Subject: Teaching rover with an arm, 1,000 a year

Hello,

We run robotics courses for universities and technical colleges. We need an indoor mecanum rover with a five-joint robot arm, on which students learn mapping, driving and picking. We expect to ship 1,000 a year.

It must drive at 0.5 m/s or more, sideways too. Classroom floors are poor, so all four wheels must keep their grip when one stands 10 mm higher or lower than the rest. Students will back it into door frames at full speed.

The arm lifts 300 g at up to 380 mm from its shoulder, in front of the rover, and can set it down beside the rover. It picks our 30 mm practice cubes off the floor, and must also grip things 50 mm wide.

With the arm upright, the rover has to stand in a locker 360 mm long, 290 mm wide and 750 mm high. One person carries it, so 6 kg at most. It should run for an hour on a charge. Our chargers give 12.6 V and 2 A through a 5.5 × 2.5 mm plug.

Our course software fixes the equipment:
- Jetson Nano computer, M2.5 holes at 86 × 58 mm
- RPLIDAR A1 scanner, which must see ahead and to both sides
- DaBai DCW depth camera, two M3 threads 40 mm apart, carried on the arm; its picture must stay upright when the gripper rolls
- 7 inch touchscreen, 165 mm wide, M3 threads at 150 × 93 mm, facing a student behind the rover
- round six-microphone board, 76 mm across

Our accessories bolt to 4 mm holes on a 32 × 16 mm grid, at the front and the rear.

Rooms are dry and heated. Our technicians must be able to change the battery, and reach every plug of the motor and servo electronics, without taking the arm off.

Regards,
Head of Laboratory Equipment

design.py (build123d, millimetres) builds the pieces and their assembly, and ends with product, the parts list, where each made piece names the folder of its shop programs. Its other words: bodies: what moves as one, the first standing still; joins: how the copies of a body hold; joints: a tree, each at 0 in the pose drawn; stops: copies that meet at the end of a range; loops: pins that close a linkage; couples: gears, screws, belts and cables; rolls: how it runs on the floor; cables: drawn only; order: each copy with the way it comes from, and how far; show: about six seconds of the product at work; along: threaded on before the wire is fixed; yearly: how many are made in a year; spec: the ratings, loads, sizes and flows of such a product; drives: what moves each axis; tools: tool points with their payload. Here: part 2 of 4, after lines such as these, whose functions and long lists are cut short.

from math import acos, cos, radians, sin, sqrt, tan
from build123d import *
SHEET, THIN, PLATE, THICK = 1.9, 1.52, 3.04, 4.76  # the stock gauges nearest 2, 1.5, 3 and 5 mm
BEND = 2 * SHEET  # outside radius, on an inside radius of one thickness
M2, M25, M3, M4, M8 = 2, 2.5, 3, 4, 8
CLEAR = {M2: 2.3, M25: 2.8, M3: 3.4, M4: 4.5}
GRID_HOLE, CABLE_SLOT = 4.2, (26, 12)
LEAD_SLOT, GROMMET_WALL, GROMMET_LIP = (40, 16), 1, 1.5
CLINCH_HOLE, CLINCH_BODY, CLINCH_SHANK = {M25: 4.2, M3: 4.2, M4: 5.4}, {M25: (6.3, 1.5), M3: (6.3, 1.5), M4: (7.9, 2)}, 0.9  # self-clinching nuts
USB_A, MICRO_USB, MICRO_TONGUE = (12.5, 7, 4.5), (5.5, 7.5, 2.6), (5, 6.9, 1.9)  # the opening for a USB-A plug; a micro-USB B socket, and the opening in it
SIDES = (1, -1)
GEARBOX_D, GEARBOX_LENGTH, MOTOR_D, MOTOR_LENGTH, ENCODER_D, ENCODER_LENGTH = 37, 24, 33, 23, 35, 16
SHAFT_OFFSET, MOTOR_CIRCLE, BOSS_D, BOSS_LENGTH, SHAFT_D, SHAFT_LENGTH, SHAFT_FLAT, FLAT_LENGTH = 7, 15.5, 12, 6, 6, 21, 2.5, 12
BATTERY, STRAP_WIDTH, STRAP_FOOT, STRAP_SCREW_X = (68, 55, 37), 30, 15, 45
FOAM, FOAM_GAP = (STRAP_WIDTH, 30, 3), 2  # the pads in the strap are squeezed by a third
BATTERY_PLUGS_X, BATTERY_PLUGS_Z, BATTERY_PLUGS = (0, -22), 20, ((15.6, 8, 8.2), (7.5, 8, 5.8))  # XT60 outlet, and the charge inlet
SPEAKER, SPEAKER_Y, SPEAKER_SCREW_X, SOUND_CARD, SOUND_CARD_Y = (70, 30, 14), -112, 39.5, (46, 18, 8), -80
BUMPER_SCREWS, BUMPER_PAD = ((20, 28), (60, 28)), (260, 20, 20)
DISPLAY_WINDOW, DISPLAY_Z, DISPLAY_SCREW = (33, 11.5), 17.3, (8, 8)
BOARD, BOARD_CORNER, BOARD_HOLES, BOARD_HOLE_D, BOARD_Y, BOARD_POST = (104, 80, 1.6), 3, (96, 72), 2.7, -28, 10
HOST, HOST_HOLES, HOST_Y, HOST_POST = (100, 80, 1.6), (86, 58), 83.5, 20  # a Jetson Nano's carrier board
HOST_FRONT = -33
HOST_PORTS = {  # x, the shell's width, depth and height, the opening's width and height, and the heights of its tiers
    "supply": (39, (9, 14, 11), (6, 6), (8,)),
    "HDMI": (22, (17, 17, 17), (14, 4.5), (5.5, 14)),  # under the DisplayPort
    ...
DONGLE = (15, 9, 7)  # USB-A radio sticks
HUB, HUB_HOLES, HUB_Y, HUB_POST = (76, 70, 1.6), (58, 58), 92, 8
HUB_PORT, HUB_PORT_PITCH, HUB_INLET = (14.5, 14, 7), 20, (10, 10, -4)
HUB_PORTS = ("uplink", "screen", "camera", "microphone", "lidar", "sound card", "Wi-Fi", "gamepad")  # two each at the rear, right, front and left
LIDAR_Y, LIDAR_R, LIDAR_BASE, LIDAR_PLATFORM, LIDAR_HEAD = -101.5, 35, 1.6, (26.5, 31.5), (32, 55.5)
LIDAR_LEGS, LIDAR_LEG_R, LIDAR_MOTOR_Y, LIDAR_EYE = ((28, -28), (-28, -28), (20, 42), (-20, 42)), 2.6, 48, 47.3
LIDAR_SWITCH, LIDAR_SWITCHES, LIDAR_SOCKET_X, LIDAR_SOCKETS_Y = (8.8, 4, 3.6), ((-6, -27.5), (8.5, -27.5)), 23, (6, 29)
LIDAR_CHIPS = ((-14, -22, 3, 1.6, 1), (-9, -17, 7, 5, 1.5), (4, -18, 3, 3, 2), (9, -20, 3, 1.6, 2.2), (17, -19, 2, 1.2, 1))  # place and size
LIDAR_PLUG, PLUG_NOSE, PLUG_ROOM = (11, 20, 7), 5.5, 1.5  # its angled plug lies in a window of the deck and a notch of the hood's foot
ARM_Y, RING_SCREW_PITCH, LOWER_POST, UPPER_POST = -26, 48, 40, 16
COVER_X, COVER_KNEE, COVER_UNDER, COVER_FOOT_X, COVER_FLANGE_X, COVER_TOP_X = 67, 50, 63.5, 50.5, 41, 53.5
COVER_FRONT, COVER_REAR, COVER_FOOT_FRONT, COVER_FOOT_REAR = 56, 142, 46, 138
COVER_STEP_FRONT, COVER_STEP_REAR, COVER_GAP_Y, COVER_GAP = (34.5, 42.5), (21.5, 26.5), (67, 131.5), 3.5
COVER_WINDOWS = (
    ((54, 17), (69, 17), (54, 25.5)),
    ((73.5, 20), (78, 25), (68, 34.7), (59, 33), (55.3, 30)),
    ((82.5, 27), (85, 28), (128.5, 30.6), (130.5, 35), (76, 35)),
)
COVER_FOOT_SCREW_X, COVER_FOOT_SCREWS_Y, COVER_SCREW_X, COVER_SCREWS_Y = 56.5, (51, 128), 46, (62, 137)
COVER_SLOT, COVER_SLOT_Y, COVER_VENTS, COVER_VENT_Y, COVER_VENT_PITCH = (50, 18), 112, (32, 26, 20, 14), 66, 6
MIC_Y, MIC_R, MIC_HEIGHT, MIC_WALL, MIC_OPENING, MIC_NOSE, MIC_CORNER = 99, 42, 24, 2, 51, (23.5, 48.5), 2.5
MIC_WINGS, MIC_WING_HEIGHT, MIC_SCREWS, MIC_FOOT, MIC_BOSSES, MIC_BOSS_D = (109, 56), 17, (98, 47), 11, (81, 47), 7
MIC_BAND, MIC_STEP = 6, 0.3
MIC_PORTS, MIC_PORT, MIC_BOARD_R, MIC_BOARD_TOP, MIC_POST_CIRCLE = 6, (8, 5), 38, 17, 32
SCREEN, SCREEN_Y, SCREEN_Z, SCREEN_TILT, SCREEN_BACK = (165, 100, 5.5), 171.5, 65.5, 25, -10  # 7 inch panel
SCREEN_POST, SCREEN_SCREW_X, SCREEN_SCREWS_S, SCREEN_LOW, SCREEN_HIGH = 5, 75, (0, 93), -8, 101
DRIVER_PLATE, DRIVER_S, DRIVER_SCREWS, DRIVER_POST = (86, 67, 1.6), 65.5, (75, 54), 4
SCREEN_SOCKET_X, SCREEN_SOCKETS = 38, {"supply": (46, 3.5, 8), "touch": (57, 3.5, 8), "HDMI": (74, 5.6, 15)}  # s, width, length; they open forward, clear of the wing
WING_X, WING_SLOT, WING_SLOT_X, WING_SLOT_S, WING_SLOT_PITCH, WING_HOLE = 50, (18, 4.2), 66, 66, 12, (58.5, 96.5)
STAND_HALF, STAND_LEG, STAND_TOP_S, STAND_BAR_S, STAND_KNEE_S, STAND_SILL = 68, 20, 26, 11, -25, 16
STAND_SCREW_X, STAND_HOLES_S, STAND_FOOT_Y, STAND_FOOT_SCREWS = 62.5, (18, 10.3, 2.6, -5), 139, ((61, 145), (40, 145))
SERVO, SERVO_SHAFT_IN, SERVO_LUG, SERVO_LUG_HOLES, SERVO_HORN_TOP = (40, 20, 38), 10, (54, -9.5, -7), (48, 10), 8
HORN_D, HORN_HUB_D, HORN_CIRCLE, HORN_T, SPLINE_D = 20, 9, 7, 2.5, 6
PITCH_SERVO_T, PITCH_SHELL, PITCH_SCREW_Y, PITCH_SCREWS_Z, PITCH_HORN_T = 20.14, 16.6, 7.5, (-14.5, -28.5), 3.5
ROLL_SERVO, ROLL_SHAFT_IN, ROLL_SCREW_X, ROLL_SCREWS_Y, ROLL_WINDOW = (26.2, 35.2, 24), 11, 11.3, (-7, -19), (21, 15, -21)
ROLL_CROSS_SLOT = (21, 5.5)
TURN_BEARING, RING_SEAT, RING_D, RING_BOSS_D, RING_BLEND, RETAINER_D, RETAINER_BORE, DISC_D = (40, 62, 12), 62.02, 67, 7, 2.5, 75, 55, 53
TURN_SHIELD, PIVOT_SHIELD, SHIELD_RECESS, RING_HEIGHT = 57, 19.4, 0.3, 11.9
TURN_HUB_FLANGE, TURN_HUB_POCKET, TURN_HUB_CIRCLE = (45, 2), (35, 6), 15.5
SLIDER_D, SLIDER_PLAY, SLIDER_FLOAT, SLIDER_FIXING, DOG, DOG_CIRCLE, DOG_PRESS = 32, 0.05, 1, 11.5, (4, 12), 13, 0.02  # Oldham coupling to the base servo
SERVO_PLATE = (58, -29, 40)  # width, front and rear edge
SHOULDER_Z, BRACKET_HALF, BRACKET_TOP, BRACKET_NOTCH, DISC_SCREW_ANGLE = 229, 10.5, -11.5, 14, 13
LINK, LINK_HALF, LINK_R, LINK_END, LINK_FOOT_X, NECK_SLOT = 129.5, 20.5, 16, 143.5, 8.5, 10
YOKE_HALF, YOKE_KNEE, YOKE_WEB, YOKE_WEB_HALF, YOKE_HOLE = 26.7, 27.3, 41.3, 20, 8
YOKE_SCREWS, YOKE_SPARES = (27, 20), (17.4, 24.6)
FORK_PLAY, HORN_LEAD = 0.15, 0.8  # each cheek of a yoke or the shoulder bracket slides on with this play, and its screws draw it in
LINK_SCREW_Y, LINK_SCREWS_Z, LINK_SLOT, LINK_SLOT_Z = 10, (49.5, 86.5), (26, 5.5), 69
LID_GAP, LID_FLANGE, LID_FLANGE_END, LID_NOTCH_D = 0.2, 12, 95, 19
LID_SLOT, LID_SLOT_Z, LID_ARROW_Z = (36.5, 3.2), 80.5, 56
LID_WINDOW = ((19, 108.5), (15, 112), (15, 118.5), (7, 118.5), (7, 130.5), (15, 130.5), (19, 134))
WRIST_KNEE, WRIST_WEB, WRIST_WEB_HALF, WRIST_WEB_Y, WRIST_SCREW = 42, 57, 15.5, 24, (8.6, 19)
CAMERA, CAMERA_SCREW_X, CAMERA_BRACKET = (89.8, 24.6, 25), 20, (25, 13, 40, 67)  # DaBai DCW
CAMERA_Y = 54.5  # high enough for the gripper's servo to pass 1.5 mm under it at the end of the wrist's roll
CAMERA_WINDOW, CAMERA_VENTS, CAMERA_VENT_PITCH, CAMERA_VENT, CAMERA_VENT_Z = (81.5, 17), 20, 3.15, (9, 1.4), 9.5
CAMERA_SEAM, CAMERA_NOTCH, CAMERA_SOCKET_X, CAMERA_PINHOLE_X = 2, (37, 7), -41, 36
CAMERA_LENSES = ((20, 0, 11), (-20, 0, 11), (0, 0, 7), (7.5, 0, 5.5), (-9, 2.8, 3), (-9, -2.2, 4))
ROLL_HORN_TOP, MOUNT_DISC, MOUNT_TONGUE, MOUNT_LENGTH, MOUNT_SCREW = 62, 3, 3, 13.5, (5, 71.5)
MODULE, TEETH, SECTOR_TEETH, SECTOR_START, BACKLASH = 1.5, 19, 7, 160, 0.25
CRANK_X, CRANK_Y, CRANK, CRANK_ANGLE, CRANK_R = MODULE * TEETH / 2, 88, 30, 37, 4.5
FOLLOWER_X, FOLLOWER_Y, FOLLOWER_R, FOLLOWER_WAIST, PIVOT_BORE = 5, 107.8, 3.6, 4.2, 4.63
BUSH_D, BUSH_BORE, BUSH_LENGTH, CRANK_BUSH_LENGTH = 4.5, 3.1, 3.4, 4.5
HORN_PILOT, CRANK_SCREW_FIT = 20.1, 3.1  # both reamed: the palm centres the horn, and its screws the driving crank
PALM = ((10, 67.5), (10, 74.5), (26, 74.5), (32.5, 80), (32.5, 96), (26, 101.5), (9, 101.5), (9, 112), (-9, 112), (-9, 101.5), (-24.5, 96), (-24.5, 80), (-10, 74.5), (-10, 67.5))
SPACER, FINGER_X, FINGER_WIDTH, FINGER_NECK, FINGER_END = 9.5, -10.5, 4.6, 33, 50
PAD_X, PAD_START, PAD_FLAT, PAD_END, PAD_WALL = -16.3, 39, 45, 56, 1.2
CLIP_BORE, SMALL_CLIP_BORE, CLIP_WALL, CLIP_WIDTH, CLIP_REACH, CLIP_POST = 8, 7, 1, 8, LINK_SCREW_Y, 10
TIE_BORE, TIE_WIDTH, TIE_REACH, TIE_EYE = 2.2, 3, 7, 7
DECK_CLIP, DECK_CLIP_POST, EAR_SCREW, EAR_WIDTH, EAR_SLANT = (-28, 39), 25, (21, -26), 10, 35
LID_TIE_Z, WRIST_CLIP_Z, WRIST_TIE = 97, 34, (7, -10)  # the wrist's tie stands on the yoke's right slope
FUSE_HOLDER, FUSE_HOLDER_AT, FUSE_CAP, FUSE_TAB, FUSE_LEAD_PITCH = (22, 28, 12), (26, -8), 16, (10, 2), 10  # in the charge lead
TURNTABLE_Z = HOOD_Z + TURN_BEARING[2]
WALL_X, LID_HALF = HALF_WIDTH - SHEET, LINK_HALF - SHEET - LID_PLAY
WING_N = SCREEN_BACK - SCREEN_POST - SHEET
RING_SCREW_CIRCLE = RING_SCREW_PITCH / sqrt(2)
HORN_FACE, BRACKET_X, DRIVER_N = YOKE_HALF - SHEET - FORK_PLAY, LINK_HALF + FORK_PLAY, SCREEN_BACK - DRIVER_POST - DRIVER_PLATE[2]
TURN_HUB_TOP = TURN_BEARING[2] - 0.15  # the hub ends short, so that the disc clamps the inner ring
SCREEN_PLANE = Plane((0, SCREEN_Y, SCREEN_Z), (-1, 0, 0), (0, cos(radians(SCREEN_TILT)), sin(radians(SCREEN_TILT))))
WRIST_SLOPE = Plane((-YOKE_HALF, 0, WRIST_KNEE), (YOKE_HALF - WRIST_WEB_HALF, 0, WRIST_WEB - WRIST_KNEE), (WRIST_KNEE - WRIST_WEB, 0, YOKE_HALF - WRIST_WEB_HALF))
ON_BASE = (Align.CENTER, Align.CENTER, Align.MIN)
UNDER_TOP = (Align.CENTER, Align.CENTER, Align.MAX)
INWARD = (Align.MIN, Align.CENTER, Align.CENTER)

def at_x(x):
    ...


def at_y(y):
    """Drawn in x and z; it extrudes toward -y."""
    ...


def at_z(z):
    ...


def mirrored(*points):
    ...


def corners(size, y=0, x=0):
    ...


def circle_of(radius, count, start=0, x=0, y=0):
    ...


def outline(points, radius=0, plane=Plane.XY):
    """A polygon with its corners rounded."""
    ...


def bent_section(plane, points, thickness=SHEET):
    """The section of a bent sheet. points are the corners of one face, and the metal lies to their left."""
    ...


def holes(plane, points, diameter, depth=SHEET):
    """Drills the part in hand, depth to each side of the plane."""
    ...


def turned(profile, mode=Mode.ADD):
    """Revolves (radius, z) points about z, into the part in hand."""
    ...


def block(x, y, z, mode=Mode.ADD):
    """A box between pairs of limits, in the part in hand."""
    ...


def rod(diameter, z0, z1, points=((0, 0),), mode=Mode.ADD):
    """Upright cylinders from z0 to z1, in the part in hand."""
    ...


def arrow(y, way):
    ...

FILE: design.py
def cover_side(right):
    """A wall of the host's cover, with foot and 45 degree shoulder, and an air gap between its two top tabs."""
    brow, (start, end) = COVER_X - (COVER_UNDER - COVER_KNEE), COVER_GAP_Y
    with BuildPart() as side:
        extrude(bent_section(at_y(COVER_REAR), [(COVER_FOOT_X, 0), (COVER_X, 0), (COVER_X, COVER_KNEE), (brow, COVER_UNDER), (COVER_FLANGE_X, COVER_UNDER)]), COVER_REAR - COVER_FOOT_FRONT)
        with BuildSketch(at_x(0)):
            Polygon((COVER_FOOT_FRONT, COVER_STEP_FRONT[0]), (COVER_FRONT, COVER_STEP_FRONT[1]), (COVER_FRONT, COVER_UNDER), (COVER_FOOT_FRONT, COVER_UNDER), align=None)
            Polygon((COVER_FOOT_REAR, 0), (COVER_REAR, 0), (COVER_REAR, COVER_STEP_REAR[1]), (COVER_FOOT_REAR, COVER_STEP_REAR[0]), align=None)
            for window in COVER_WINDOWS:
                add(outline(window, 0.4))
        extrude(amount=COVER_X, mode=Mode.SUBTRACT)
        with BuildSketch(Plane((brow, 0, COVER_UNDER), (0, 1, 0), (1, 0, 1))):
            with Locations((start, -COVER_GAP)):
                RectangleRounded(end - start, 20, 1, align=Align.MIN)
        extrude(amount=brow - COVER_FLANGE_X, both=True, mode=Mode.SUBTRACT)
        holes(at_z(0), [(COVER_FOOT_SCREW_X, COVER_FOOT_SCREWS_Y[0])], CLEAR[M4])
        holes(at_z(0), [(COVER_FOOT_SCREW_X, COVER_FOOT_SCREWS_Y[1])], CLINCH_HOLE[M4])
        holes(at_z(COVER_UNDER), [(COVER_SCREW_X, y) for y in COVER_SCREWS_Y], CLINCH_HOLE[M3])
        if right:
            mirror(about=Plane.YZ, mode=Mode.REPLACE)
    return side.part


def make_cover_left():
    return cover_side(right=False)


def make_cover_right():
    return cover_side(right=True)


def make_cover_top():
    with BuildPart() as top:
        with BuildSketch():
            with Locations((0, (COVER_FRONT + COVER_REAR) / 2)):
                RectangleRounded(2 * COVER_TOP_X, COVER_REAR - COVER_FRONT, 3)
            with Locations((0, COVER_SLOT_Y)):
                RectangleRounded(*COVER_SLOT, 3, mode=Mode.SUBTRACT)
            for k, length in enumerate(COVER_VENTS):
                with Locations((0, COVER_VENT_Y + k * COVER_VENT_PITCH)):
                    SlotOverall(length, 3, mode=Mode.SUBTRACT)
            with Locations((0, 101)):
                with GridLocations(74, 35, 2, 3):
                    Circle(GRID_HOLE / 2, mode=Mode.SUBTRACT)
        extrude(amount=SHEET)
        holes(at_z(0), mirrored(*[(COVER_SCREW_X, y) for y in COVER_SCREWS_Y]), CLEAR[M3])
        holes(at_z(0), corners(MIC_SCREWS, MIC_Y), CLINCH_HOLE[M3])
    return top.part


def microphone_body(inset):
    """Drum, wings, screw ledges and nose of the housing with their draft; inset by the wall, it is the room inside."""
    notch_x, notch_y = MIC_SCREWS[0] / 2 - 3.6, MIC_SCREWS[1] / 2 - 3.6
    with BuildPart() as body:
        Cone(MIC_R - inset, MIC_R - inset - (MIC_HEIGHT - inset) * tan(radians(1)), MIC_HEIGHT - inset, align=ON_BASE)
        with BuildSketch():
            RectangleRounded(MIC_WINGS[0] - 2 * inset, 2 * (notch_y - inset), MIC_CORNER - inset)
            RectangleRounded(2 * (notch_x - inset), MIC_WINGS[1] - 2 * inset, MIC_CORNER - inset)
        extrude(amount=MIC_WING_HEIGHT - inset, taper=1)
        with BuildSketch():
            RectangleRounded(MIC_WINGS[0] - 2 * inset, MIC_WINGS[1] - 2 * inset, MIC_CORNER - inset)
        extrude(amount=MIC_FOOT - inset, taper=1)
        with BuildSketch():
            RectangleRounded(MIC_NOSE[0] - 2 * inset, MIC_NOSE[1] - inset, MIC_CORNER - inset, align=(Align.CENTER, Align.MAX))
        extrude(amount=MIC_HEIGHT - 1 - inset, taper=1)
        with Locations(*[(x, y, MIC_WING_HEIGHT - 3) for x, y in corners(MIC_BOSSES)]):
            Cone(MIC_BOSS_D / 2 - inset + 0.2, MIC_BOSS_D / 2 - inset, MIC_HEIGHT - MIC_WING_HEIGHT + 2.5 - inset, align=ON_BASE)
    return body.part


def make_microphone_housing():
    """An open-bottomed shell with a sound port over each microphone."""
    with BuildPart() as housing:
        add(microphone_body(-MIC_STEP))
        split(bisect_by=at_z(MIC_BAND), keep=Keep.BOTTOM)
        add(microphone_body(0))
        add(microphone_body(MIC_WALL), mode=Mode.SUBTRACT)
        posts = circle_of(MIC_POST_CIRCLE, 3, 90)
        with Locations(*[(x, y, MIC_BOARD_TOP) for x, y in posts]):
            Cone(2.3, 2.4, MIC_HEIGHT - MIC_WALL - MIC_BOARD_TOP, align=ON_BASE)
        rod(1.75, MIC_BOARD_TOP, MIC_HEIGHT - 1.4, posts, Mode.SUBTRACT)
        holes(at_z(MIC_HEIGHT), [(0, 0)], MIC_OPENING, MIC_WALL)
        with BuildSketch(at_z(MIC_HEIGHT)):
            with PolarLocations(MIC_R - 1, MIC_PORTS):
                Rectangle(MIC_PORT[0], MIC_PORT[0])
        extrude(amount=MIC_PORT[1], dir=(0, 0, -1), taper=2, mode=Mode.SUBTRACT)
        holes(at_z(MIC_FOOT), corners(MIC_SCREWS), CLEAR[M3], MIC_WALL)
    return housing.part


def make_screen_stand():
    """A frame with a foot, which leans forward at the top."""
    back = SCREEN_PLANE.offset(WING_N)
    top, knee = (back.from_local_coords((0, s)) for s in (STAND_TOP_S, STAND_KNEE_S))
    opening = STAND_HALF - STAND_LEG
    with BuildPart() as stand:
        extrude(bent_section(at_x(0), [(STAND_FOOT_Y, 0), (knee.Y, 0), (knee.Y, knee.Z), (top.Y, top.Z)], PLATE), STAND_HALF, both=True)
        fillet(stand.edges().filter_by(lambda e: abs(e.length - PLATE) < 0.01 and e.center().Z > top.Z - PLATE), 4)
        with BuildSketch(back):
            with Locations((0, STAND_BAR_S)):
                RectangleRounded(2 * opening, STAND_BAR_S - STAND_KNEE_S + 12, 8, align=(Align.CENTER, Align.MAX))
        extrude(amount=-PLATE, mode=Mode.SUBTRACT)
        with BuildSketch(at_y(knee.Y)):
            with Locations((0, STAND_SILL)):
                RectangleRounded(2 * opening, knee.Z - STAND_SILL + 12, 8, align=(Align.CENTER, Align.MIN))
        extrude(amount=2 * PLATE, mode=Mode.SUBTRACT)
        holes(back, mirrored(*[(STAND_SCREW_X, s) for s in STAND_HOLES_S]), CLEAR[M4], PLATE)
        holes(at_z(0), mirrored(*STAND_FOOT_SCREWS), CLINCH_HOLE[M4], PLATE)
    return stand.part


def make_screen_wing():
    """A slotted plate between the stand and one side of the screen."""
    with BuildPart() as wing:
        with BuildSketch():
            add(outline([(WING_X, SCREEN_LOW), (SCREEN[0] / 2, SCREEN_LOW), (SCREEN[0] / 2, SCREEN_HIGH), (WING_X, SCREEN_HIGH)], 5))
            with Locations((WING_SLOT_X, WING_SLOT_S)):
                with GridLocations(0, WING_SLOT_PITCH, 1, 3):
                    SlotOverall(*WING_SLOT, mode=Mode.SUBTRACT)
        extrude(amount=SHEET / 2, both=True)
        holes(at_z(0), [WING_HOLE] + [(SCREEN_SCREW_X, s) for s in SCREEN_SCREWS_S], CLEAR[M3])
        holes(at_z(0), [(STAND_SCREW_X, s) for s in STAND_HOLES_S[::2]], CLINCH_HOLE[M4])
    return wing.part


# Turntable
def servo_lug_holes():
    return corners(SERVO_LUG_HOLES, x=SERVO[0] / 2 - SERVO_SHAFT_IN)


def make_servo_plate():
    """It holds the base servo between the turntable's posts"""
    width, front, rear = SERVO_PLATE
    with BuildPart() as plate:
        with BuildSketch():
            with Locations((0, (front + rear) / 2)):
                RectangleRounded(width, rear - front, 4)
            with Locations((0, SERVO[0] / 2 - SERVO_SHAFT_IN)):
                Rectangle(SERVO[1] + 0.6, SERVO[0] + 2.6, mode=Mode.SUBTRACT)
        extrude(amount=PLATE)
        holes(at_z(0), corners((RING_SCREW_PITCH, RING_SCREW_PITCH)), CLEAR[M3], PLATE)
        holes(at_z(0), [(y, x) for x, y in servo_lug_holes()], M3, PLATE)
    return plate.part


def make_turntable_ring():
    """It centres the bearing's outer ring, and is a little lower, so that the retainer clamps that ring on the hood."""
    height, screws = RING_HEIGHT, circle_of(RING_SCREW_CIRCLE, 4, 45)
    with BuildPart() as ring:
        with BuildSketch() as foot:
            Circle(RING_D / 2 + 0.1)
            with Locations(*screws):
                Circle(RING_BOSS_D / 2 + 0.1)
            fillet([v for v in foot.vertices() if abs(Vector(v).length - RING_D / 2 - 0.1) < 0.01 and abs(v.Y) > 1], RING_BLEND)
        extrude(amount=height, taper=1.2)
        turned([(0, 0), (RING_SEAT / 2 + 0.5, 0), (RING_SEAT / 2, 0.5), (RING_SEAT / 2, height), (0, height)], Mode.SUBTRACT)
        with Locations(*screws):
            Cone(CLEAR[M3] / 2 - 0.1, CLEAR[M3] / 2 + 0.05, height, align=ON_BASE, mode=Mode.SUBTRACT)
    return ring.part


def make_retainer():
    with BuildPart() as retainer:
        rod(RETAINER_D, 0, SHEET)
        holes(at_z(0), [(0, 0)], RETAINER_BORE)
        holes(at_z(0), circle_of(RING_SCREW_CIRCLE, 4, 45), CLEAR[M3])
    return retainer.part


def turntable_screws():
    return circle_of(TURN_HUB_CIRCLE, 4, 45)


def disc_screws():
    return [p for side in SIDES for p in circle_of(TURN_HUB_CIRCLE, 2, 90 + side * DISC_SCREW_ANGLE)]

def make_turntable_hub():
    """It is j6 in the bearing's inner ring. Two dowels in its pocket take the drive from the slider, and nothing else of the servo touches it"""
    seat, (flange_d, flange), top = TURN_BEARING[0] / 2, TURN_HUB_FLANGE, TURN_HUB_TOP
    pocket, floor = TURN_HUB_POCKET[0] / 2, TURN_HUB_POCKET[1]
    with BuildPart() as hub:
        turned([(pocket + 0.5, -flange), (flange_d / 2, -flange), (flange_d / 2, 0), (seat, 0), (seat, top - 0.5), (seat - 0.5, top),
                (YOKE_HOLE / 2, top), (YOKE_HOLE / 2, floor), (pocket, floor), (pocket, 0.5 - flange)])
        holes(at_z(top), circle_of(DOG_CIRCLE, 2), DOG[0] - DOG_PRESS, top - floor)
        holes(at_z(top), turntable_screws() + disc_screws(), M3, top - floor)
    return hub.part


def slider_slots():
    """A slot along y for the two bushes on the horn, and across it an open one for each of the hub's dowels."""
    with BuildSketch() as slots:
        SlotCenterToCenter(2 * (HORN_CIRCLE + SLIDER_FLOAT), BUSH_D + SLIDER_PLAY, rotation=90)
        with PolarLocations(SLIDER_D / 2, 2):
            SlotCenterToCenter(SLIDER_D - 2 * (DOG_CIRCLE - SLIDER_FLOAT), DOG[0] + SLIDER_PLAY)
    return slots.sketch


def make_slider():
    """The Oldham coupling's disc. It passes torque only: the servo may stand 1 mm off the bearing's axis, and 0.6 mm too high or too low"""
    with BuildPart() as slider:
        rod(SLIDER_D, 0, PLATE)
        extrude(slider_slots(), PLATE, mode=Mode.SUBTRACT)
        holes(at_z(0), [(0, 0)], YOKE_HOLE, PLATE)
        holes(at_z(0), circle_of(SLIDER_FIXING, 2, 45), CLEAR[M3], PLATE)
    return slider.part


def make_turntable_disc():
    with BuildPart() as disc:
        rod(DISC_D, 0, SHEET)
        holes(at_z(0), [(0, 0)], YOKE_HOLE)
        holes(at_z(0), turntable_screws() + disc_screws(), CLEAR[M3])
    return disc.part


def make_shoulder_bracket():
    """The U in which the shoulder servo stands; z = 0 is the shoulder's axis."""
    bottom, foot = TURNTABLE_Z + SHEET - SHOULDER_Z, TURN_HUB_CIRCLE / sqrt(2) + 4
    with BuildPart() as bracket:
        extrude(bent_section(at_y(0), [(-BRACKET_X, BRACKET_TOP), (-BRACKET_X, bottom), (BRACKET_X, bottom), (BRACKET_X, BRACKET_TOP)]), BRACKET_HALF, both=True)
        fillet(bracket.edges().filter_by(Axis.X).group_by(Axis.Z)[-1], 2.5)
        with BuildSketch(at_z(bottom)):
            tongue = foot - BRACKET_NOTCH / 2
            with GridLocations(BRACKET_NOTCH + tongue, 0, 2, 1):
                RectangleRounded(tongue, 2 * foot, 3.5)
        extrude(amount=SHEET)
        with BuildSketch(at_x(-BRACKET_X)):
            with Locations(EAR_SCREW):
                SlotCenterPoint((-EAR_SCREW[0] / 2, 0), (0, 0), EAR_WIDTH)  # the ear for the harness' clip
        extrude(amount=SHEET)
        holes(at_x(-BRACKET_X), [EAR_SCREW], CLEAR[M3])
        holes(at_z(bottom), turntable_screws(), CLEAR[M3])
        holes(at_z(bottom), [(0, 0)], YOKE_HOLE)
        holes(at_x(0), mirrored(*[(PITCH_SCREW_Y, z) for z in PITCH_SCREWS_Z], (PITCH_SCREW_Y, sum(PITCH_SCREWS_Z) / 2)) + [(0, PITCH_SCREWS_Z[1])], CLEAR[M2], BRACKET_X)
    return bracket.part


# Arm
def horn_pattern():
    """Eight M2 holes on the horn's 14 mm circle, round a hole for its centre screw."""
    with BuildSketch() as sketch:
        Circle(YOKE_HOLE / 2)
        with PolarLocations(HORN_CIRCLE, 8):
            Circle(CLEAR[M2] / 2)
    return sketch.sketch


def yoke_body(knee, web, web_half):
    """A U with chamfered corners, whose round cheeks are screwed to both horns of a servo."""
    side = [(YOKE_HALF, 0), (YOKE_HALF, knee), (web_half, web)]
    with BuildPart() as yoke:
        extrude(bent_section(at_y(0), side + [(-x, z) for x, z in side[::-1]]), LINK_R, both=True)
        cheeks = at_x(YOKE_HALF - SHEET), at_x(-YOKE_HALF)
        with BuildSketch(*cheeks):
            Circle(LINK_R)
        extrude(amount=SHEET)
        with BuildSketch(*cheeks):
            add(horn_pattern())
        extrude(amount=SHEET, mode=Mode.SUBTRACT)
    return yoke.part


def make_yoke():
    with BuildPart() as yoke:
        add(yoke_body(YOKE_KNEE, YOKE_WEB, YOKE_WEB_HALF))
        with BuildSketch(at_z(YOKE_WEB)):
            add(horn_pattern())
        extrude(amount=-SHEET, mode=Mode.SUBTRACT)
        holes(at_z(YOKE_WEB), corners(YOKE_SCREWS), CLEAR[M3])
        holes(at_z(YOKE_WEB), corners(YOKE_SPARES), CLEAR[M2])
    return yoke.part


def make_link_side():
    """One side of upper arm or forearm, with a foot on the yoke. A pair holds the next servo; the brake can't fold them as one deep U"""
    foot_screws = corners(YOKE_SCREWS)[::2]
    with BuildPart() as side:
        extrude(bent_section(at_y(0), [(LINK_FOOT_X, YOKE_WEB), (LINK_HALF, YOKE_WEB), (LINK_HALF, LINK_END)]), LINK_R, both=True)
        with BuildSketch(at_x(LINK_HALF)):
            with Locations((0, LINK_SLOT_Z)):
                SlotOverall(*LINK_SLOT, rotation=90)
            with Locations((0, LINK_END)):
                SlotCenterToCenter(2 * (LINK_END - LINK), NECK_SLOT, rotation=90)  # the servo's neck slides in
        extrude(amount=-SHEET, mode=Mode.SUBTRACT)
        holes(at_x(LINK_HALF), mirrored(*[(LINK_SCREW_Y, z) for z in LINK_SCREWS_Z]), CLEAR[M3])
        holes(at_x(LINK_HALF), mirrored(*[(PITCH_SCREW_Y, LINK + z) for z in PITCH_SCREWS_Z]), CLEAR[M2])
        holes(at_z(YOKE_WEB), foot_screws, CLINCH_HOLE[M3])
    return side.part


def make_link_lid():
    """It closes one face of a link: two flanges inside the link's sides, and a flap over the servo's end."""
    half, start = LID_HALF, YOKE_WEB + BEND
    with BuildPart() as lid:
        extrude(bent_section(at_z(start), [(half, LINK_R - LID_FLANGE), (half, LINK_R), (-half, LINK_R), (-half, LINK_R - LID_FLANGE)], THIN), LID_FLANGE_END - start)
        extrude(bent_section(at_x(0), [(LINK_R, LID_FLANGE_END + THIN), (LINK_R, LINK_END), (LID_GAP, LINK_END)], THIN), half, both=True)
        block((2 * THIN + 0.5 - half, half - 2 * THIN - 0.5), (LINK_R - THIN, LINK_R), (YOKE_WEB + SHEET + 0.5, LID_FLANGE_END + THIN))
        with BuildSketch(at_y(LINK_R)):
            add(outline(LID_WINDOW, 1))
            mirror(about=Plane.YZ)
            add(arrow(LID_ARROW_Z, 1))
            with Locations((0, LID_SLOT_Z)):
                SlotOverall(*LID_SLOT, rotation=90)
        extrude(amount=THIN, mode=Mode.SUBTRACT)
        holes(at_z(LINK_END), [(0, 0)], LID_NOTCH_D, THIN)
        holes(at_x(0), [(LINK_SCREW_Y, z) for z in LINK_SCREWS_Z], CLINCH_HOLE[M3], LINK_HALF)
    return lid.part


def make_wrist_yoke():
    """A longer yoke, whose tall web holds the roll servo and the camera's bracket."""
    window, slot, slot_end = ROLL_WINDOW
    half = ROLL_SERVO[0] / 2 + 0.3
    with BuildPart() as yoke:
        add(yoke_body(WRIST_KNEE, WRIST_WEB, WRIST_WEB_HALF))
        with BuildSketch(at_z(WRIST_WEB)):
            RectangleRounded(2 * half, 2 * WRIST_WEB_Y, 3)
        extrude(amount=-SHEET)
        with BuildSketch(at_z(WRIST_WEB)):
            Circle(window / 2)
            RectangleRounded(slot, -slot_end, 2, align=(Align.CENTER, Align.MAX))
            with Locations((0, sum(ROLL_SCREWS_Y) / 2)):
                SlotOverall(*ROLL_CROSS_SLOT)
        extrude(amount=-SHEET, mode=Mode.SUBTRACT)
        holes(at_z(WRIST_WEB), mirrored(*[(ROLL_SCREW_X, y) for y in ROLL_SCREWS_Y]), CLEAR[M2])
        holes(at_z(WRIST_WEB), mirrored(WRIST_SCREW), CLEAR[M3])
        holes(at_x(-YOKE_HALF), [(CLIP_REACH, WRIST_CLIP_Z)], CLINCH_HOLE[M3])
        holes(WRIST_SLOPE, [WRIST_TIE], CLINCH_HOLE[M3])
    return yoke.part


def make_camera_bracket():
    half, bottom, shoulder, top = CAMERA_BRACKET
    neck = ROLL_SERVO[0] / 2
    side = [(neck, bottom), (neck, shoulder - 6), (half, shoulder + 3), (half, top)]
    with BuildPart() as bracket:
        extrude(outline(side + [(-x, y) for x, y in side[::-1]], 3), SHEET)
        holes(at_z(0), mirrored(WRIST_SCREW), CLINCH_HOLE[M3])
        holes(at_z(0), mirrored((CAMERA_SCREW_X, CAMERA_Y)), CLEAR[M3])
    return bracket.part


# Gripper
def make_gripper_mount():
    """A disc on the roll servo's horn, with a tongue under the palm; z is the roll axis."""
    with BuildPart() as mount:
        rod(HORN_D, 0, MOUNT_LENGTH)
        for y in ((0, HORN_D), (-MOUNT_TONGUE, -HORN_D)):
            block((-HORN_D, HORN_D), y, (MOUNT_DISC, MOUNT_LENGTH), Mode.SUBTRACT)
        holes(at_z(0), circle_of(HORN_CIRCLE, 2, 90), CLEAR[M25], MOUNT_DISC)
        holes(at_y(0), mirrored((MOUNT_SCREW[0], MOUNT_SCREW[1] - ROLL_HORN_TOP)), M3, MOUNT_TONGUE)
    return mount.part


def gripper_lug_holes():
    return [(CRANK_X - x, CRANK_Y + y) for x, y in servo_lug_holes()]


def make_palm():
    """The gripper's plate: the servo hangs under it, its horn centred in the large hole."""
    with BuildPart() as palm:
        extrude(outline(PALM, 3), THICK)
        holes(at_z(0), [(CRANK_X, CRANK_Y)], HORN_PILOT, THICK)
        holes(at_z(0), gripper_lug_holes() + [(-CRANK_X, CRANK_Y)] + mirrored((FOLLOWER_X, FOLLOWER_Y)), M3, THICK)
        holes(at_z(0), mirrored(MOUNT_SCREW), CLEAR[M3], THICK)
    return palm.part


def gear_tooth():
    """One 20 degree involute tooth along +x, each flank drawn as an arc."""
    pitch = MODULE * TEETH / 2
    base, tip, root = pitch * cos(radians(20)), pitch + MODULE, pitch - 1.25 * MODULE

    def flank(radius, side):
        pressure = acos(min(base / radius, 1))
        angle = radians(90 / TEETH) - BACKLASH / (4 * pitch) + tan(radians(20)) - radians(20) - tan(pressure) + pressure
        return radius * cos(angle), side * radius * sin(angle)

    with BuildSketch() as tooth:
        with BuildLine():
            for side in SIDES:
                ThreePointArc(flank(base, side), flank(pitch + 0.3, side), flank(tip, side))
            Line(flank(tip, 1), flank(tip, -1))
            Polyline(flank(base, 1), flank(root - 1, 1), flank(root - 1, -1), flank(base, -1))
        make_face()
    return tooth.sketch


def crank_outline(phase):
    """A toothed sector with its arm along +y; phase is in teeth."""
    with BuildSketch() as sketch:
        Circle(MODULE * (TEETH / 2 - 1.25))
        with Locations((0, CRANK / 2)):
            SlotCenterToCenter(CRANK, 2 * CRANK_R, rotation=90)
        with Locations(*[Rot(0, 0, SECTOR_START + (k + phase) * 360 / TEETH) for k in range(SECTOR_TEETH)]):
            add(gear_tooth())
    return sketch.sketch


def make_driving_crank():
    with BuildPart() as crank:
        extrude(crank_outline(0), PLATE)
        holes(at_z(0), [(0, 0)], 7, PLATE)
        holes(at_z(0), circle_of(HORN_CIRCLE, 2, 90), CRANK_SCREW_FIT, PLATE)
        holes(at_z(0), [(0, CRANK)], PIVOT_BORE, PLATE)
    return crank.part


def make_driven_crank():
    with BuildPart() as crank:
        extrude(crank_outline(0.5), PLATE)
        holes(at_z(0), [(0, HORN_CIRCLE)], CLEAR[M25], PLATE)
        holes(at_z(0), [(0, 0), (0, CRANK)], PIVOT_BORE, PLATE)
    return crank.part


def make_follower():
    """The second side of a finger's parallelogram."""
    with BuildPart() as follower:
        with BuildSketch():
            Rectangle(FOLLOWER_WAIST, CRANK, align=(Align.CENTER, Align.MIN))
            with Locations((0, 0), (0, CRANK)):
                Circle(FOLLOWER_R)
        extrude(amount=PLATE)
        holes(at_z(0), [(0, 0), (0, CRANK)], PIVOT_BORE, PLATE)
    return follower.part


def pivot_bush(length):
    with BuildPart() as bush:
        rod(BUSH_D, 0, length)
        holes(at_z(0), [(0, 0)], BUSH_BORE, length)
    return bush.part


def make_finger_bush():
    """The pivot's screw is tightened on it, so that the link round it stays free. Two more drive the turntable's slider"""
    return pivot_bush(BUSH_LENGTH)


def make_crank_bush():
    """Longer, so that the driving crank may stand 0.7 mm higher or lower with its servo's horn"""
    return pivot_bush(CRANK_BUSH_LENGTH)


def finger_tongue():
    left, right = FINGER_X - FINGER_WIDTH / 2, FINGER_X + FINGER_WIDTH / 2
    return [(right, FINGER_NECK), (right, FINGER_END - 1), (right - 1, FINGER_END), (left + 1, FINGER_END), (left, FINGER_END - 1), (left, FINGER_NECK)]


def make_finger():
    """Its origin is the crank pin, in the middle of its thickness."""
    knuckle = Vector(FOLLOWER_X - CRANK_X, FOLLOWER_Y - CRANK_Y)
    with BuildPart() as finger:
        with BuildSketch():
            SlotCenterPoint(knuckle / 2, knuckle, 2 * CRANK_R)
            Polygon(*finger_tongue(), knuckle + (0.2 - CRANK_R, 0), knuckle + (CRANK_R - 0.2, 0), align=None)
        extrude(amount=THICK / 2, both=True)
        holes(at_z(0), [(0, 0), knuckle], M3, THICK)
    return finger.part


def make_finger_pad():
    """A rubber shoe, glued on the finger's tongue."""
    left, right = FINGER_X - FINGER_WIDTH / 2 - PAD_WALL, FINGER_X + FINGER_WIDTH / 2 + PAD_WALL
    with BuildPart() as pad:
        with BuildSketch():
            with BuildLine():
                Polyline((right, PAD_START), (left, PAD_START), (left, PAD_START + 2), (PAD_X, PAD_FLAT), (PAD_X, PAD_END - 1), (PAD_X + 2, PAD_END))
                ThreePointArc((PAD_X + 2, PAD_END), (right + 0.4, FINGER_END - 1), (right, PAD_START))
            make_face()
        extrude(amount=THICK / 2 + PAD_WALL, both=True)
        extrude(outline(finger_tongue()), THICK / 2, both=True, mode=Mode.SUBTRACT)
    return pad.part


def make_control_board():
    """The bare four-layer board of the STM32 motor and servo controller."""
    with BuildPart() as board:
        with BuildSketch():
            RectangleRounded(BOARD[0], BOARD[1], BOARD_CORNER)
        extrude(amount=BOARD[2])
        holes(at_z(0), corners(BOARD_HOLES), BOARD_HOLE_D, BOARD[2])
    return board.part


# Bought units, drawn to their catalogue sizes where these are known
def make_gearmotor():
    """Gearbox, motor and encoder cap; the shaft is z, the gearbox's face z = 0."""
    axis, motor_end = [(SHAFT_OFFSET, 0)], -GEARBOX_LENGTH - MOTOR_LENGTH
    with BuildPart() as motor:
        rod(GEARBOX_D, -GEARBOX_LENGTH, 0, axis)
        rod(MOTOR_D, motor_end, -GEARBOX_LENGTH, axis)
        rod(ENCODER_D, motor_end - ENCODER_LENGTH, motor_end, axis)
        block((SHAFT_OFFSET, SHAFT_OFFSET + ENCODER_D / 2 + 2), (-8, 8), (motor_end - 13, motor_end - 8))
        rod(BOSS_D, 0, BOSS_LENGTH)
        rod(SHAFT_D + 0.06, -6, BOSS_LENGTH, mode=Mode.SUBTRACT)
        holes(at_z(0), circle_of(MOTOR_CIRCLE, 6, 30, SHAFT_OFFSET), M3, 6)
    return motor.part


def make_motor_shaft():
    with BuildPart() as shaft:
        turned([(0, -5.9), (SHAFT_D / 2, -5.9), (SHAFT_D / 2, SHAFT_LENGTH - 0.4), (SHAFT_D / 2 - 0.4, SHAFT_LENGTH), (0, SHAFT_LENGTH)])
        block((-SHAFT_D, -SHAFT_FLAT), (-SHAFT_D, SHAFT_D), (SHAFT_LENGTH - FLAT_LENGTH, SHAFT_LENGTH), Mode.SUBTRACT)
    return shaft.part


def make_standard_servo():
    length, width, height = SERVO
    middle = length / 2 - SERVO_SHAFT_IN
    with BuildPart() as servo:
        block((-SERVO_SHAFT_IN, length - SERVO_SHAFT_IN), (-width / 2, width / 2), (-height, 0))
        chamfer(servo.edges().filter_by(Axis.Z) + servo.edges().group_by(Axis.Z)[0], 1)
        block((middle - SERVO_LUG[0] / 2, middle + SERVO_LUG[0] / 2), (1 - width / 2, width / 2 - 1), SERVO_LUG[1:])
        block((middle - length / 2 - 1.2, middle + length / 2 + 1.2), (-3.5, 3.5), (1.5 - height, 5.5 - height))
        rod(13, 0, 1.5)
        rod(SPLINE_D + 0.06, -5, 1.5, mode=Mode.SUBTRACT)
        rod(CLEAR[M3] + 0.2, *SERVO_LUG[1:], servo_lug_holes(), Mode.SUBTRACT)
    return servo.part


def servo_output(top, screw, sunk=0):
    """The splined shaft with its disc horn, in which the centre screw's head may be sunk."""
    with BuildPart() as horn:
        turned([(0, -4.9), (SPLINE_D / 2, -4.9), (SPLINE_D / 2, 2.1), (HORN_HUB_D / 2, 2.1), (HORN_HUB_D / 2, top - HORN_T), (HORN_D / 2, top - HORN_T), (HORN_D / 2, top - 0.3), (HORN_D / 2 - 0.3, top), (0, top)])
        holes(at_z(top), circle_of(HORN_CIRCLE, 4), screw, HORN_T)
        holes(at_z(top), [(0, 0)], M3, 7 + sunk)
        if sunk:
            holes(at_z(top), [(0, 0)], SPLINE_D, sunk)
    return horn.part


def make_pitch_servo():
    """The double-shaft servo's case; the shaft is x."""
    half, end = LINK_HALF - SHEET, SERVO_SHAFT_IN - SERVO[0]
    with BuildPart() as servo:
        block((-half, half), (-PITCH_SERVO_T / 2, PITCH_SERVO_T / 2), (end, SERVO_SHAFT_IN))
        chamfer(servo.edges().filter_by(Axis.X).group_by(Axis.Z)[-1], 1)
        chamfer(servo.edges().filter_by(Axis.Y).group_by(Axis.Z)[0], 0.5)
        add(make_servo_shell(), mode=Mode.SUBTRACT)
        holes(at_x(0), [(0, 0)], SPLINE_D + 0.06, half)
        for side in SIDES:
            holes(at_x(side * half), mirrored(*[(PITCH_SCREW_Y, z) for z in PITCH_SCREWS_Z]), M2, 5)
            block((9, 13.5), (side * 7, side * 11), (-10, -2), Mode.SUBTRACT)
    return servo.part


def make_servo_shell():
    """The aluminium middle of that servo's three-part case."""
    with BuildPart() as shell:
        with BuildSketch(at_x(0)) as section:
            with Locations((0, SERVO_SHAFT_IN - SERVO[0] / 2)):
                Rectangle(PITCH_SERVO_T, SERVO[0])
                chamfer(section.vertices().group_by(Axis.Y)[-1], 1)
                Rectangle(PITCH_SERVO_T - 3, SERVO[0] - 3, mode=Mode.SUBTRACT)
        extrude(amount=PITCH_SHELL / 2, both=True)
    return shell.part


def make_servo_socket():
    """The three-pin bus socket in each flank of that servo."""
    with BuildPart() as socket:
        block((9, 13.5), (7, PITCH_SERVO_T / 2), (-10, -2))
        block((9.6, 12.9), (7.6, PITCH_SERVO_T), (-9.4, -2.6), Mode.SUBTRACT)
        for z in (-8.5, -6, -3.5):
            block((10.9, 11.6), (7.6, 9.6), (z - 0.35, z + 0.35))
    return socket.part


def make_pitch_output():
    """Its through shaft, with the driven horn on one end and the idler horn on the other; the shaft is z."""
    face, neck = HORN_FACE, LINK_HALF - SHEET + 0.1
    half = [(SPLINE_D / 2, neck), (HORN_HUB_D / 2, neck), (HORN_HUB_D / 2, face - PITCH_HORN_T), (HORN_D / 2, face - PITCH_HORN_T), (HORN_D / 2, face - HORN_LEAD), (HORN_D / 2 - HORN_LEAD, face), (0, face)]
    with BuildPart() as output:
        turned(half + [(r, -z) for r, z in half[::-1]])
        for side in SIDES:
            holes(at_z(side * face), circle_of(HORN_CIRCLE, 4), M2, PITCH_HORN_T)
            holes(at_z(side * face), [(0, 0)], M3, 7)
    return output.part


def make_roll_servo():
    width, length, depth = ROLL_SERVO
    with BuildPart() as servo:
        block((-width / 2, width / 2), (ROLL_SHAFT_IN - length, ROLL_SHAFT_IN), (-depth, 0))
        chamfer(servo.edges().filter_by(Axis.Z) + servo.edges().group_by(Axis.Z)[0], 1)
        rod(ROLL_WINDOW[0] - 0.6, 0, 2)
        block((0.5 - ROLL_WINDOW[1] / 2, ROLL_WINDOW[1] / 2 - 0.5), (ROLL_WINDOW[2] + 1, 0), (0, 1.5))
        rod(SPLINE_D + 0.06, -5, 2, mode=Mode.SUBTRACT)
        holes(at_z(0), mirrored(*[(ROLL_SCREW_X, y) for y in ROLL_SCREWS_Y]), M2, 5)
    return servo.part


def make_camera():
    """The depth camera's vented case, with the seam of its back cover and a notch for its plug; it looks along +z from its back at z = 0."""
    length, height, depth = CAMERA
    with BuildPart() as camera:
        with BuildSketch():
            SlotOverall(length, height)
        extrude(amount=depth)
        fillet(camera.edges().group_by(Axis.Z)[0] + camera.edges().group_by(Axis.Z)[-1], 1)
        with BuildSketch(at_z(depth)):
            SlotOverall(*CAMERA_WINDOW)
        extrude(amount=-2, mode=Mode.SUBTRACT)
        for sunk, lead_out in ((1.5, 0), (0.4, 3)):
            with BuildSketch(at_y(height / 2), at_y(sunk - height / 2)):
                with Locations((0, CAMERA_VENT_Z + lead_out / 2)):
                    with GridLocations(CAMERA_VENT_PITCH, 0, CAMERA_VENTS, 1):
                        SlotOverall(CAMERA_VENT[0] + lead_out, CAMERA_VENT[1], rotation=90)
            extrude(amount=sunk, mode=Mode.SUBTRACT)
        with BuildSketch(at_z(CAMERA_SEAM)):
            SlotOverall(length + 1, height + 1)
            SlotOverall(length - 0.6, height - 0.6, mode=Mode.SUBTRACT)
        extrude(amount=0.3, mode=Mode.SUBTRACT)
        with BuildSketch(at_y(0)):
            with Locations((-CAMERA_NOTCH[0], 0)):
                RectangleRounded(height, 2 * CAMERA_NOTCH[1], 2, align=(Align.MAX, Align.CENTER))
        extrude(amount=height, both=True, mode=Mode.SUBTRACT)
        with BuildSketch(at_z(CAMERA_NOTCH[1])):
            with Locations((CAMERA_SOCKET_X, 0)):
                SlotOverall(8.4, 2.6, rotation=90)  # USB-C socket
        extrude(amount=6.5, mode=Mode.SUBTRACT)
        holes(at_z(0), mirrored((CAMERA_SCREW_X, 0)), M3, 5)
    return camera.part


def make_camera_window():
    with BuildPart() as window:
        with BuildSketch(at_z(CAMERA[2] - 2)):
            SlotOverall(*CAMERA_WINDOW)
        extrude(amount=1.8)
        for x, y, d in CAMERA_LENSES:
            rod(d, CAMERA[2] - 1.2, CAMERA[2], [(x, y)], Mode.SUBTRACT)
            rod(0.55 * d, CAMERA[2] - 1.2, CAMERA[2] - 0.5, [(x, y)])
        rod(1, CAMERA[2] - 1.2, CAMERA[2], [(CAMERA_PINHOLE_X, 0)], Mode.SUBTRACT)
    return window.part


def lidar_outline(grow):
    front, rear = LIDAR_LEGS[0], LIDAR_LEGS[2]
    side = [(front[0] + grow, front[1] - grow), (LIDAR_R, -8), (LIDAR_R, 8), (rear[0] + grow, rear[1] + grow), (8, LIDAR_MOTOR_Y + 13)]
    return outline(side + [(-x, y) for x, y in side[::-1]], LIDAR_LEG_R)


def make_lidar_stand():
    """The scanner's platform on its four hexagon legs, with its board underneath."""
    under, top = LIDAR_PLATFORM
    with BuildPart() as stand:
        with Locations((0, 0, under)):
            add(extrude(lidar_outline(3), top - under, mode=Mode.PRIVATE))
        with BuildSketch(at_z(LIDAR_BASE)):
            with Locations(*LIDAR_LEGS):
                RegularPolygon(LIDAR_LEG_R, 6)
        extrude(amount=under - LIDAR_BASE)
        rod(58, under - 3, under)
        block((-24, 24), (-20, 20), (under - 4.2, under - 3))
        block((-2.5, 2.5), (-29, -25), (under - 4, under - 3))
        rod(20, top, top + 5, [(0, LIDAR_MOTOR_Y)])
        rod(30.1, under, top, mode=Mode.SUBTRACT)
        holes(at_z(LIDAR_BASE), LIDAR_LEGS, M25, 8)
    return stand.part


def make_lidar_motor():
    with BuildPart() as motor:
        rod(30, LIDAR_PLATFORM[0] - 12, LIDAR_PLATFORM[0], [(0, LIDAR_MOTOR_Y)])
        rod(8, LIDAR_PLATFORM[0] - 13.5, LIDAR_PLATFORM[0] - 12, [(0, LIDAR_MOTOR_Y)])
        with Locations(*[(x, y, LIDAR_PLATFORM[0] - 12) for x, y in circle_of(11, 2, -45, y=LIDAR_MOTOR_Y)]):
            Box(2, 0.5, 4, align=UNDER_TOP)
    return motor.part


def make_lidar_head():
    """The spinning head, with belt grooves, and a lens barrel in the receiver's window and in the laser's port."""
    low, high = LIDAR_HEAD
    grooves = [p for z in (low + 1.2, low + 3.2) for p in ((LIDAR_R, z), (LIDAR_R - 0.8, z + 0.5), (LIDAR_R, z + 1))]
    with BuildPart() as head:
        turned([(0, LIDAR_PLATFORM[0] + 0.1), (15, LIDAR_PLATFORM[0] + 0.1), (15, low), (LIDAR_R, low), *grooves, (LIDAR_R, high - 1.5), (LIDAR_R - 1.5, high), (0, high)])
        for angle, size in ((30, (18, 10)), (-36, (7.6, 7.5))):
            back = Plane(Rot(0, 0, angle) * at_y(12 - LIDAR_R).location)
            with BuildSketch(back):
                with Locations((0, LIDAR_EYE)):
                    SlotOverall(*size)
            extrude(amount=12, mode=Mode.SUBTRACT)
            with BuildSketch(back):
                with Locations(((size[0] - size[1]) / 2, LIDAR_EYE)):
                    Circle(0.4 * size[1])
                    Circle(0.25 * size[1], mode=Mode.SUBTRACT)
            extrude(amount=6)
    return head.part


def make_lidar_adapter():
    """The USB adapter under the lidar."""
    with BuildPart() as adapter:
        extrude(lidar_outline(3), LIDAR_BASE)
        for x, y, *size in LIDAR_CHIPS:
            with Locations((x, y, LIDAR_BASE)):
                Box(*size, align=ON_BASE)
        holes(at_z(0), LIDAR_LEGS, CLEAR[M25], LIDAR_BASE)
    return adapter.part


def make_adapter_port():
    """That adapter's USB socket; its mouth is at the origin, and opens toward -x."""
    with BuildPart() as port:
        Box(*MICRO_USB, align=INWARD)
        Box(*MICRO_TONGUE, align=INWARD, mode=Mode.SUBTRACT)
    return port.part


def make_lidar_plug():
    """The angled plug in it, whose lead leaves toward the rear"""
    with BuildPart() as plug:
        with Locations((0, -PLUG_NOSE)):
            Box(*LIDAR_PLUG, align=(Align.MAX, Align.MIN, Align.CENTER))
        fillet(plug.edges().filter_by(Axis.Y), 1.5)
        Box(*MICRO_TONGUE, align=INWARD)
    return plug.part


def make_lidar_switch():
    """A slide switch on that adapter, with its three legs in front."""
    with BuildPart() as switch:
        Box(*LIDAR_SWITCH, align=ON_BASE)
        block((-2.5, -0.5), (-0.8, 0.8), (LIDAR_SWITCH[2], LIDAR_SWITCH[2] + 1.5))
        with Locations(*[(x, -LIDAR_SWITCH[1] / 2 - 0.4, 0) for x in (-2.5, 0, 2.5)]):
            Box(0.8, 0.8, 2, align=ON_BASE)
    return switch.part


def make_host():
    """The host computer, with module, finned heat sink and fan; its origin is amid its holes."""
    (length, width, t), front = HOST, HOST_FRONT
    with BuildPart() as host:
        with BuildSketch():
            with Locations((0, front + width / 2)):
                RectangleRounded(length, width, 3)
        extrude(amount=t)
        block((-35, 35), (front + 1, front + 46), (t, 7))
        block((-29, 29), (front + 2, front + 41), (7, 10))
        with BuildSketch(at_z(10)):
            with Locations((0, front + 21.5)):
                with GridLocations(4.7, 0, 13, 1):
                    Rectangle(1.4, 39)
        extrude(amount=7)
        block((-20, 20), (front + 1.5, front + 41.5), (17, 27))
        rod(37, 24, 27, [(0, front + 21.5)], Mode.SUBTRACT)
        rod(18, 24, 26.5, [(0, front + 21.5)])
        rod(5, 27, 28.5, corners((32, 32), front + 21.5))
        with Locations(*[(x, y, 22) for x, y in corners((40, 31), front + 21.5)]):
            Box(3, 6, 6, mode=Mode.SUBTRACT)
        holes(at_z(0), corners(HOST_HOLES), CLEAR[M25], t)
    return host.part


def make_host_ports():
    """Its row of sockets, which face the rear; four of them are USB-A."""
    mouth, t = HOST_FRONT + HOST[1] + 1, HOST[2]
    with BuildPart() as ports:
        block((-44, 39), (mouth - 7, mouth - 2), (t, t + 0.3))
        for x, shell, (width, height), tiers in HOST_PORTS.values():
            with Locations((x, mouth, t)):
                Box(*shell, align=(Align.CENTER, Align.MAX, Align.MIN))
            with Locations(*[(x, mouth, z) for z in tiers]):
                Box(width, USB_A[1], height, align=(Align.CENTER, Align.MAX, Align.CENTER), mode=Mode.SUBTRACT)
    return ports.part

def make_dongle():
    """A radio stick; its origin is in the mouth of its socket"""
    with BuildPart() as dongle:
        Box(*DONGLE, align=(Align.CENTER, Align.MIN, Align.CENTER))
        fillet(dongle.edges().filter_by(Axis.Y), 1.5)
        Box(*USB_A, align=(Align.CENTER, Align.MAX, Align.CENTER))
    return dongle.part


def make_header():
    """A white keyed header, as on the host's carrier board and on the lidar."""
    with BuildPart() as header:
        Box(6, 11, 7, align=ON_BASE)
        block((-2.2, 2.2), (-4.7, 4.7), (2, 7), Mode.SUBTRACT)
    return header.part


def hub_mouths():
    """The mouth of each socket on the hub, with y pointing out of it."""
    edges = [Rot(0, 0, 90 * k) * Pos(0, HUB[1 - k % 2] / 2, HUB[2] + HUB_PORT[2] / 2) for k in range(4)]
    return dict(zip(HUB_PORTS, [edge * Pos(-side * HUB_PORT_PITCH / 2, 0) for edge in edges for side in SIDES]))


def make_hub():
    """The seven-port USB hub with its own 5 V converter; the eighth socket is its uplink."""
    with BuildPart() as hub:
        with BuildSketch():
            RectangleRounded(HUB[0], HUB[1], 3)
        extrude(amount=HUB[2])
        with Locations(*hub_mouths().values()):
            Box(*HUB_PORT, align=(Align.CENTER, Align.MAX, Align.CENTER))
            Box(*USB_A, align=(Align.CENTER, Align.MAX, Align.CENTER), mode=Mode.SUBTRACT)
        with Locations(HUB_INLET):
            Box(7.5, 6, -HUB_INLET[2], align=ON_BASE)
        block((8, 20), (-12, 0), (HUB[2], 7))
        holes(at_z(0), corners(HUB_HOLES), CLEAR[M25], HUB[2])
    return hub.part


def make_screen():
    """Panel and backing board; z = 0 is the glass, y runs up it."""
    width, height, depth = SCREEN
    with BuildPart() as screen:
        block((-width / 2, width / 2), (0, height), (-depth, 0))
        block((8 - width / 2, width / 2 - 8), (4, height - 4), (SCREEN_BACK + 1.6, -depth))
        block((-width / 2, width / 2), (SCREEN_LOW, SCREEN_HIGH), (SCREEN_BACK, SCREEN_BACK + 1.6))
        mounts = mirrored(*[(SCREEN_SCREW_X, s) for s in SCREEN_SCREWS_S])
        rod(6, SCREEN_BACK, -depth, mounts)
        rod(M3, SCREEN_BACK, -depth, mounts, Mode.SUBTRACT)
    return screen.part


def make_screen_back():
    """The plate over the screen's driver, with a window for each socket."""
    with BuildPart() as back:
        with BuildSketch(at_z(DRIVER_N)):
            with Locations((0, DRIVER_S)):
                RectangleRounded(*DRIVER_PLATE[:2], 2)
            for s, width, length in SCREEN_SOCKETS.values():
                with Locations((SCREEN_SOCKET_X, s)):
                    Rectangle(width + 1, length + 1, mode=Mode.SUBTRACT)
        extrude(amount=DRIVER_PLATE[2])
        holes(at_z(DRIVER_N), corners(DRIVER_SCREWS, DRIVER_S - 2), M2, DRIVER_PLATE[2])
    return back.part


def make_screen_sockets():
    """Supply, touch and HDMI sockets, upright on one strip."""
    places_s = [s for s, _, _ in SCREEN_SOCKETS.values()]
    with BuildPart() as sockets:
        block((SCREEN_SOCKET_X - 2, SCREEN_SOCKET_X + 2), (min(places_s), max(places_s)), (SCREEN_BACK - 0.6, SCREEN_BACK))
        for s, width, length in SCREEN_SOCKETS.values():
            with Locations((SCREEN_SOCKET_X, s, DRIVER_N)):
                Box(width, length, SCREEN_BACK - DRIVER_N, align=ON_BASE)
                Box(width - 1, length - 1, SCREEN_BACK - DRIVER_N - 1, align=ON_BASE, mode=Mode.SUBTRACT)
    return sockets.part


def make_screen_pillar():
    """A brass pillar of the screen's own, under that plate."""
    with BuildPart() as pillar:
        with BuildSketch():
            RegularPolygon(2.25, 6, major_radius=False)
        extrude(amount=DRIVER_POST)
        holes(at_z(0), [(0, 0)], M2, DRIVER_POST)
    return pillar.part


def make_display():
    """The cased OLED; its glass stands in the deck's window, and z = 0 is the wall's inner face."""
    with BuildPart() as display:
        block((-19, 19), (DISPLAY_SCREW[1] - 4, DISPLAY_Z + 7), (-6, 0))
        with Locations((0, DISPLAY_Z)):
            Box(DISPLAY_WINDOW[0] - 0.6, DISPLAY_WINDOW[1] - 0.6, 1.4, align=ON_BASE)
        holes(at_z(0), mirrored(DISPLAY_SCREW), M4, 6)
    return display.part


def make_microphone_board():
    with BuildPart() as board:
        rod(2 * MIC_BOARD_R, -1.6, 0)
        rod(4, 0, 1.5, circle_of(MIC_BOARD_R - 2.5, MIC_PORTS))
        block((-20, 20), (-15, 15), (-7, -1.6))
        holes(at_z(0), circle_of(MIC_POST_CIRCLE, 3, 90), 2.4, 1.6)
    return board.part


def make_battery():
    with BuildPart() as pack:
        Box(*BATTERY, align=ON_BASE)
        fillet(pack.edges().filter_by(Axis.X), 9)
        for x, size in zip(BATTERY_PLUGS_X, BATTERY_PLUGS):
            with Locations((x, -(BATTERY[1] + size[1]) / 2, BATTERY_PLUGS_Z)):
                Box(*size)
    return pack.part


def make_battery_pad():
    with BuildPart() as pad:
        Box(*FOAM, align=UNDER_TOP)
    return pad.part


def make_bumper_pad():
    with BuildPart() as pad:
        Box(*BUMPER_PAD, align=(Align.CENTER, Align.MIN, Align.MAX))
    return pad.part


def make_grommet(slot, radius=None):
    """An oval rubber grommet or, with a corner radius, edging laid round an opening; z = 0 is the sheet's top."""
    def rim(grow):
        with BuildSketch() as sketch:
            sizes = [size + 2 * grow for size in slot]
            RectangleRounded(*sizes, radius + grow) if radius else SlotOverall(*sizes)
        return sketch.sketch

    opening, lip, bore = rim(0), rim(GROMMET_LIP), rim(-GROMMET_WALL)
    with BuildPart() as grommet:
        extrude(opening, -SHEET)
        with BuildSketch(at_z(0), at_z(-SHEET - GROMMET_WALL)):
            add(lip)
        extrude(amount=GROMMET_WALL)
        extrude(bore, SHEET + GROMMET_WALL, both=True, mode=Mode.SUBTRACT)
    return grommet.part


def cable_holder(bore, width, reach, eye, tab):
    """A closed loop beside an eye for an M3 screw, which is at the origin; the leads run along y."""
    with BuildPart() as holder:
        with BuildSketch(at_y(0)):
            Rectangle(reach, tab, align=Align.MIN)
            with Locations((reach, CLIP_WALL + bore / 2)):
                Circle(bore / 2 + CLIP_WALL)
                Circle(bore / 2, mode=Mode.SUBTRACT)
        extrude(amount=width / 2, both=True)
        rod(eye, 0, tab)
        holes(at_z(0), [(0, 0)], CLEAR[M3], tab)
    return holder.part


def make_cable_clip(bore):
    """A P-clip, with its two tabs screwed together."""
    return cable_holder(bore, CLIP_WIDTH, CLIP_REACH, CLIP_WIDTH, 2 * CLIP_WALL)


def make_cable_tie():
    """A screw-mount tie, drawn tight and cut off."""
    return cable_holder(TIE_BORE, TIE_WIDTH, TIE_REACH, TIE_EYE, CLIP_WALL)


def make_fuse_holder():
    """An in-line holder on a tab, whose screw is at the origin; its cap pulls off along y, and its two leads leave the other end"""
    (width, length, depth), (x, start) = FUSE_HOLDER, FUSE_HOLDER_AT
    with BuildPart() as holder:
        block((x - width / 2 + 1, x + width / 2 - 1), (start, start + length - FUSE_CAP), (0, depth - 1))
        block((x - width / 2, x + width / 2), (start + length - FUSE_CAP, start + length), (0, depth))
        with BuildSketch():
            SlotCenterPoint((x / 2, 0), (0, 0), FUSE_TAB[0])
        extrude(amount=FUSE_TAB[1])
        holes(at_z(0), [(0, 0)], CLEAR[M4], FUSE_TAB[1])
    return holder.part


def make_speaker():
    with BuildPart() as speaker:
        Box(*SPEAKER, align=ON_BASE)
        with BuildSketch():
            SlotCenterToCenter(2 * SPEAKER_SCREW_X, 8)
        extrude(amount=2)
        with BuildSketch(at_z(SPEAKER[2])):
            SlotOverall(40, 22)
        extrude(amount=-2, mode=Mode.SUBTRACT)
        holes(at_z(0), mirrored((SPEAKER_SCREW_X, 0)), CLEAR[M3], 2)
    return speaker.part


def make_sound_card():
    with BuildPart() as card:
        Box(*SOUND_CARD, align=ON_BASE)
        fillet(card.edges().filter_by(Axis.Z), 3)
    return card.part
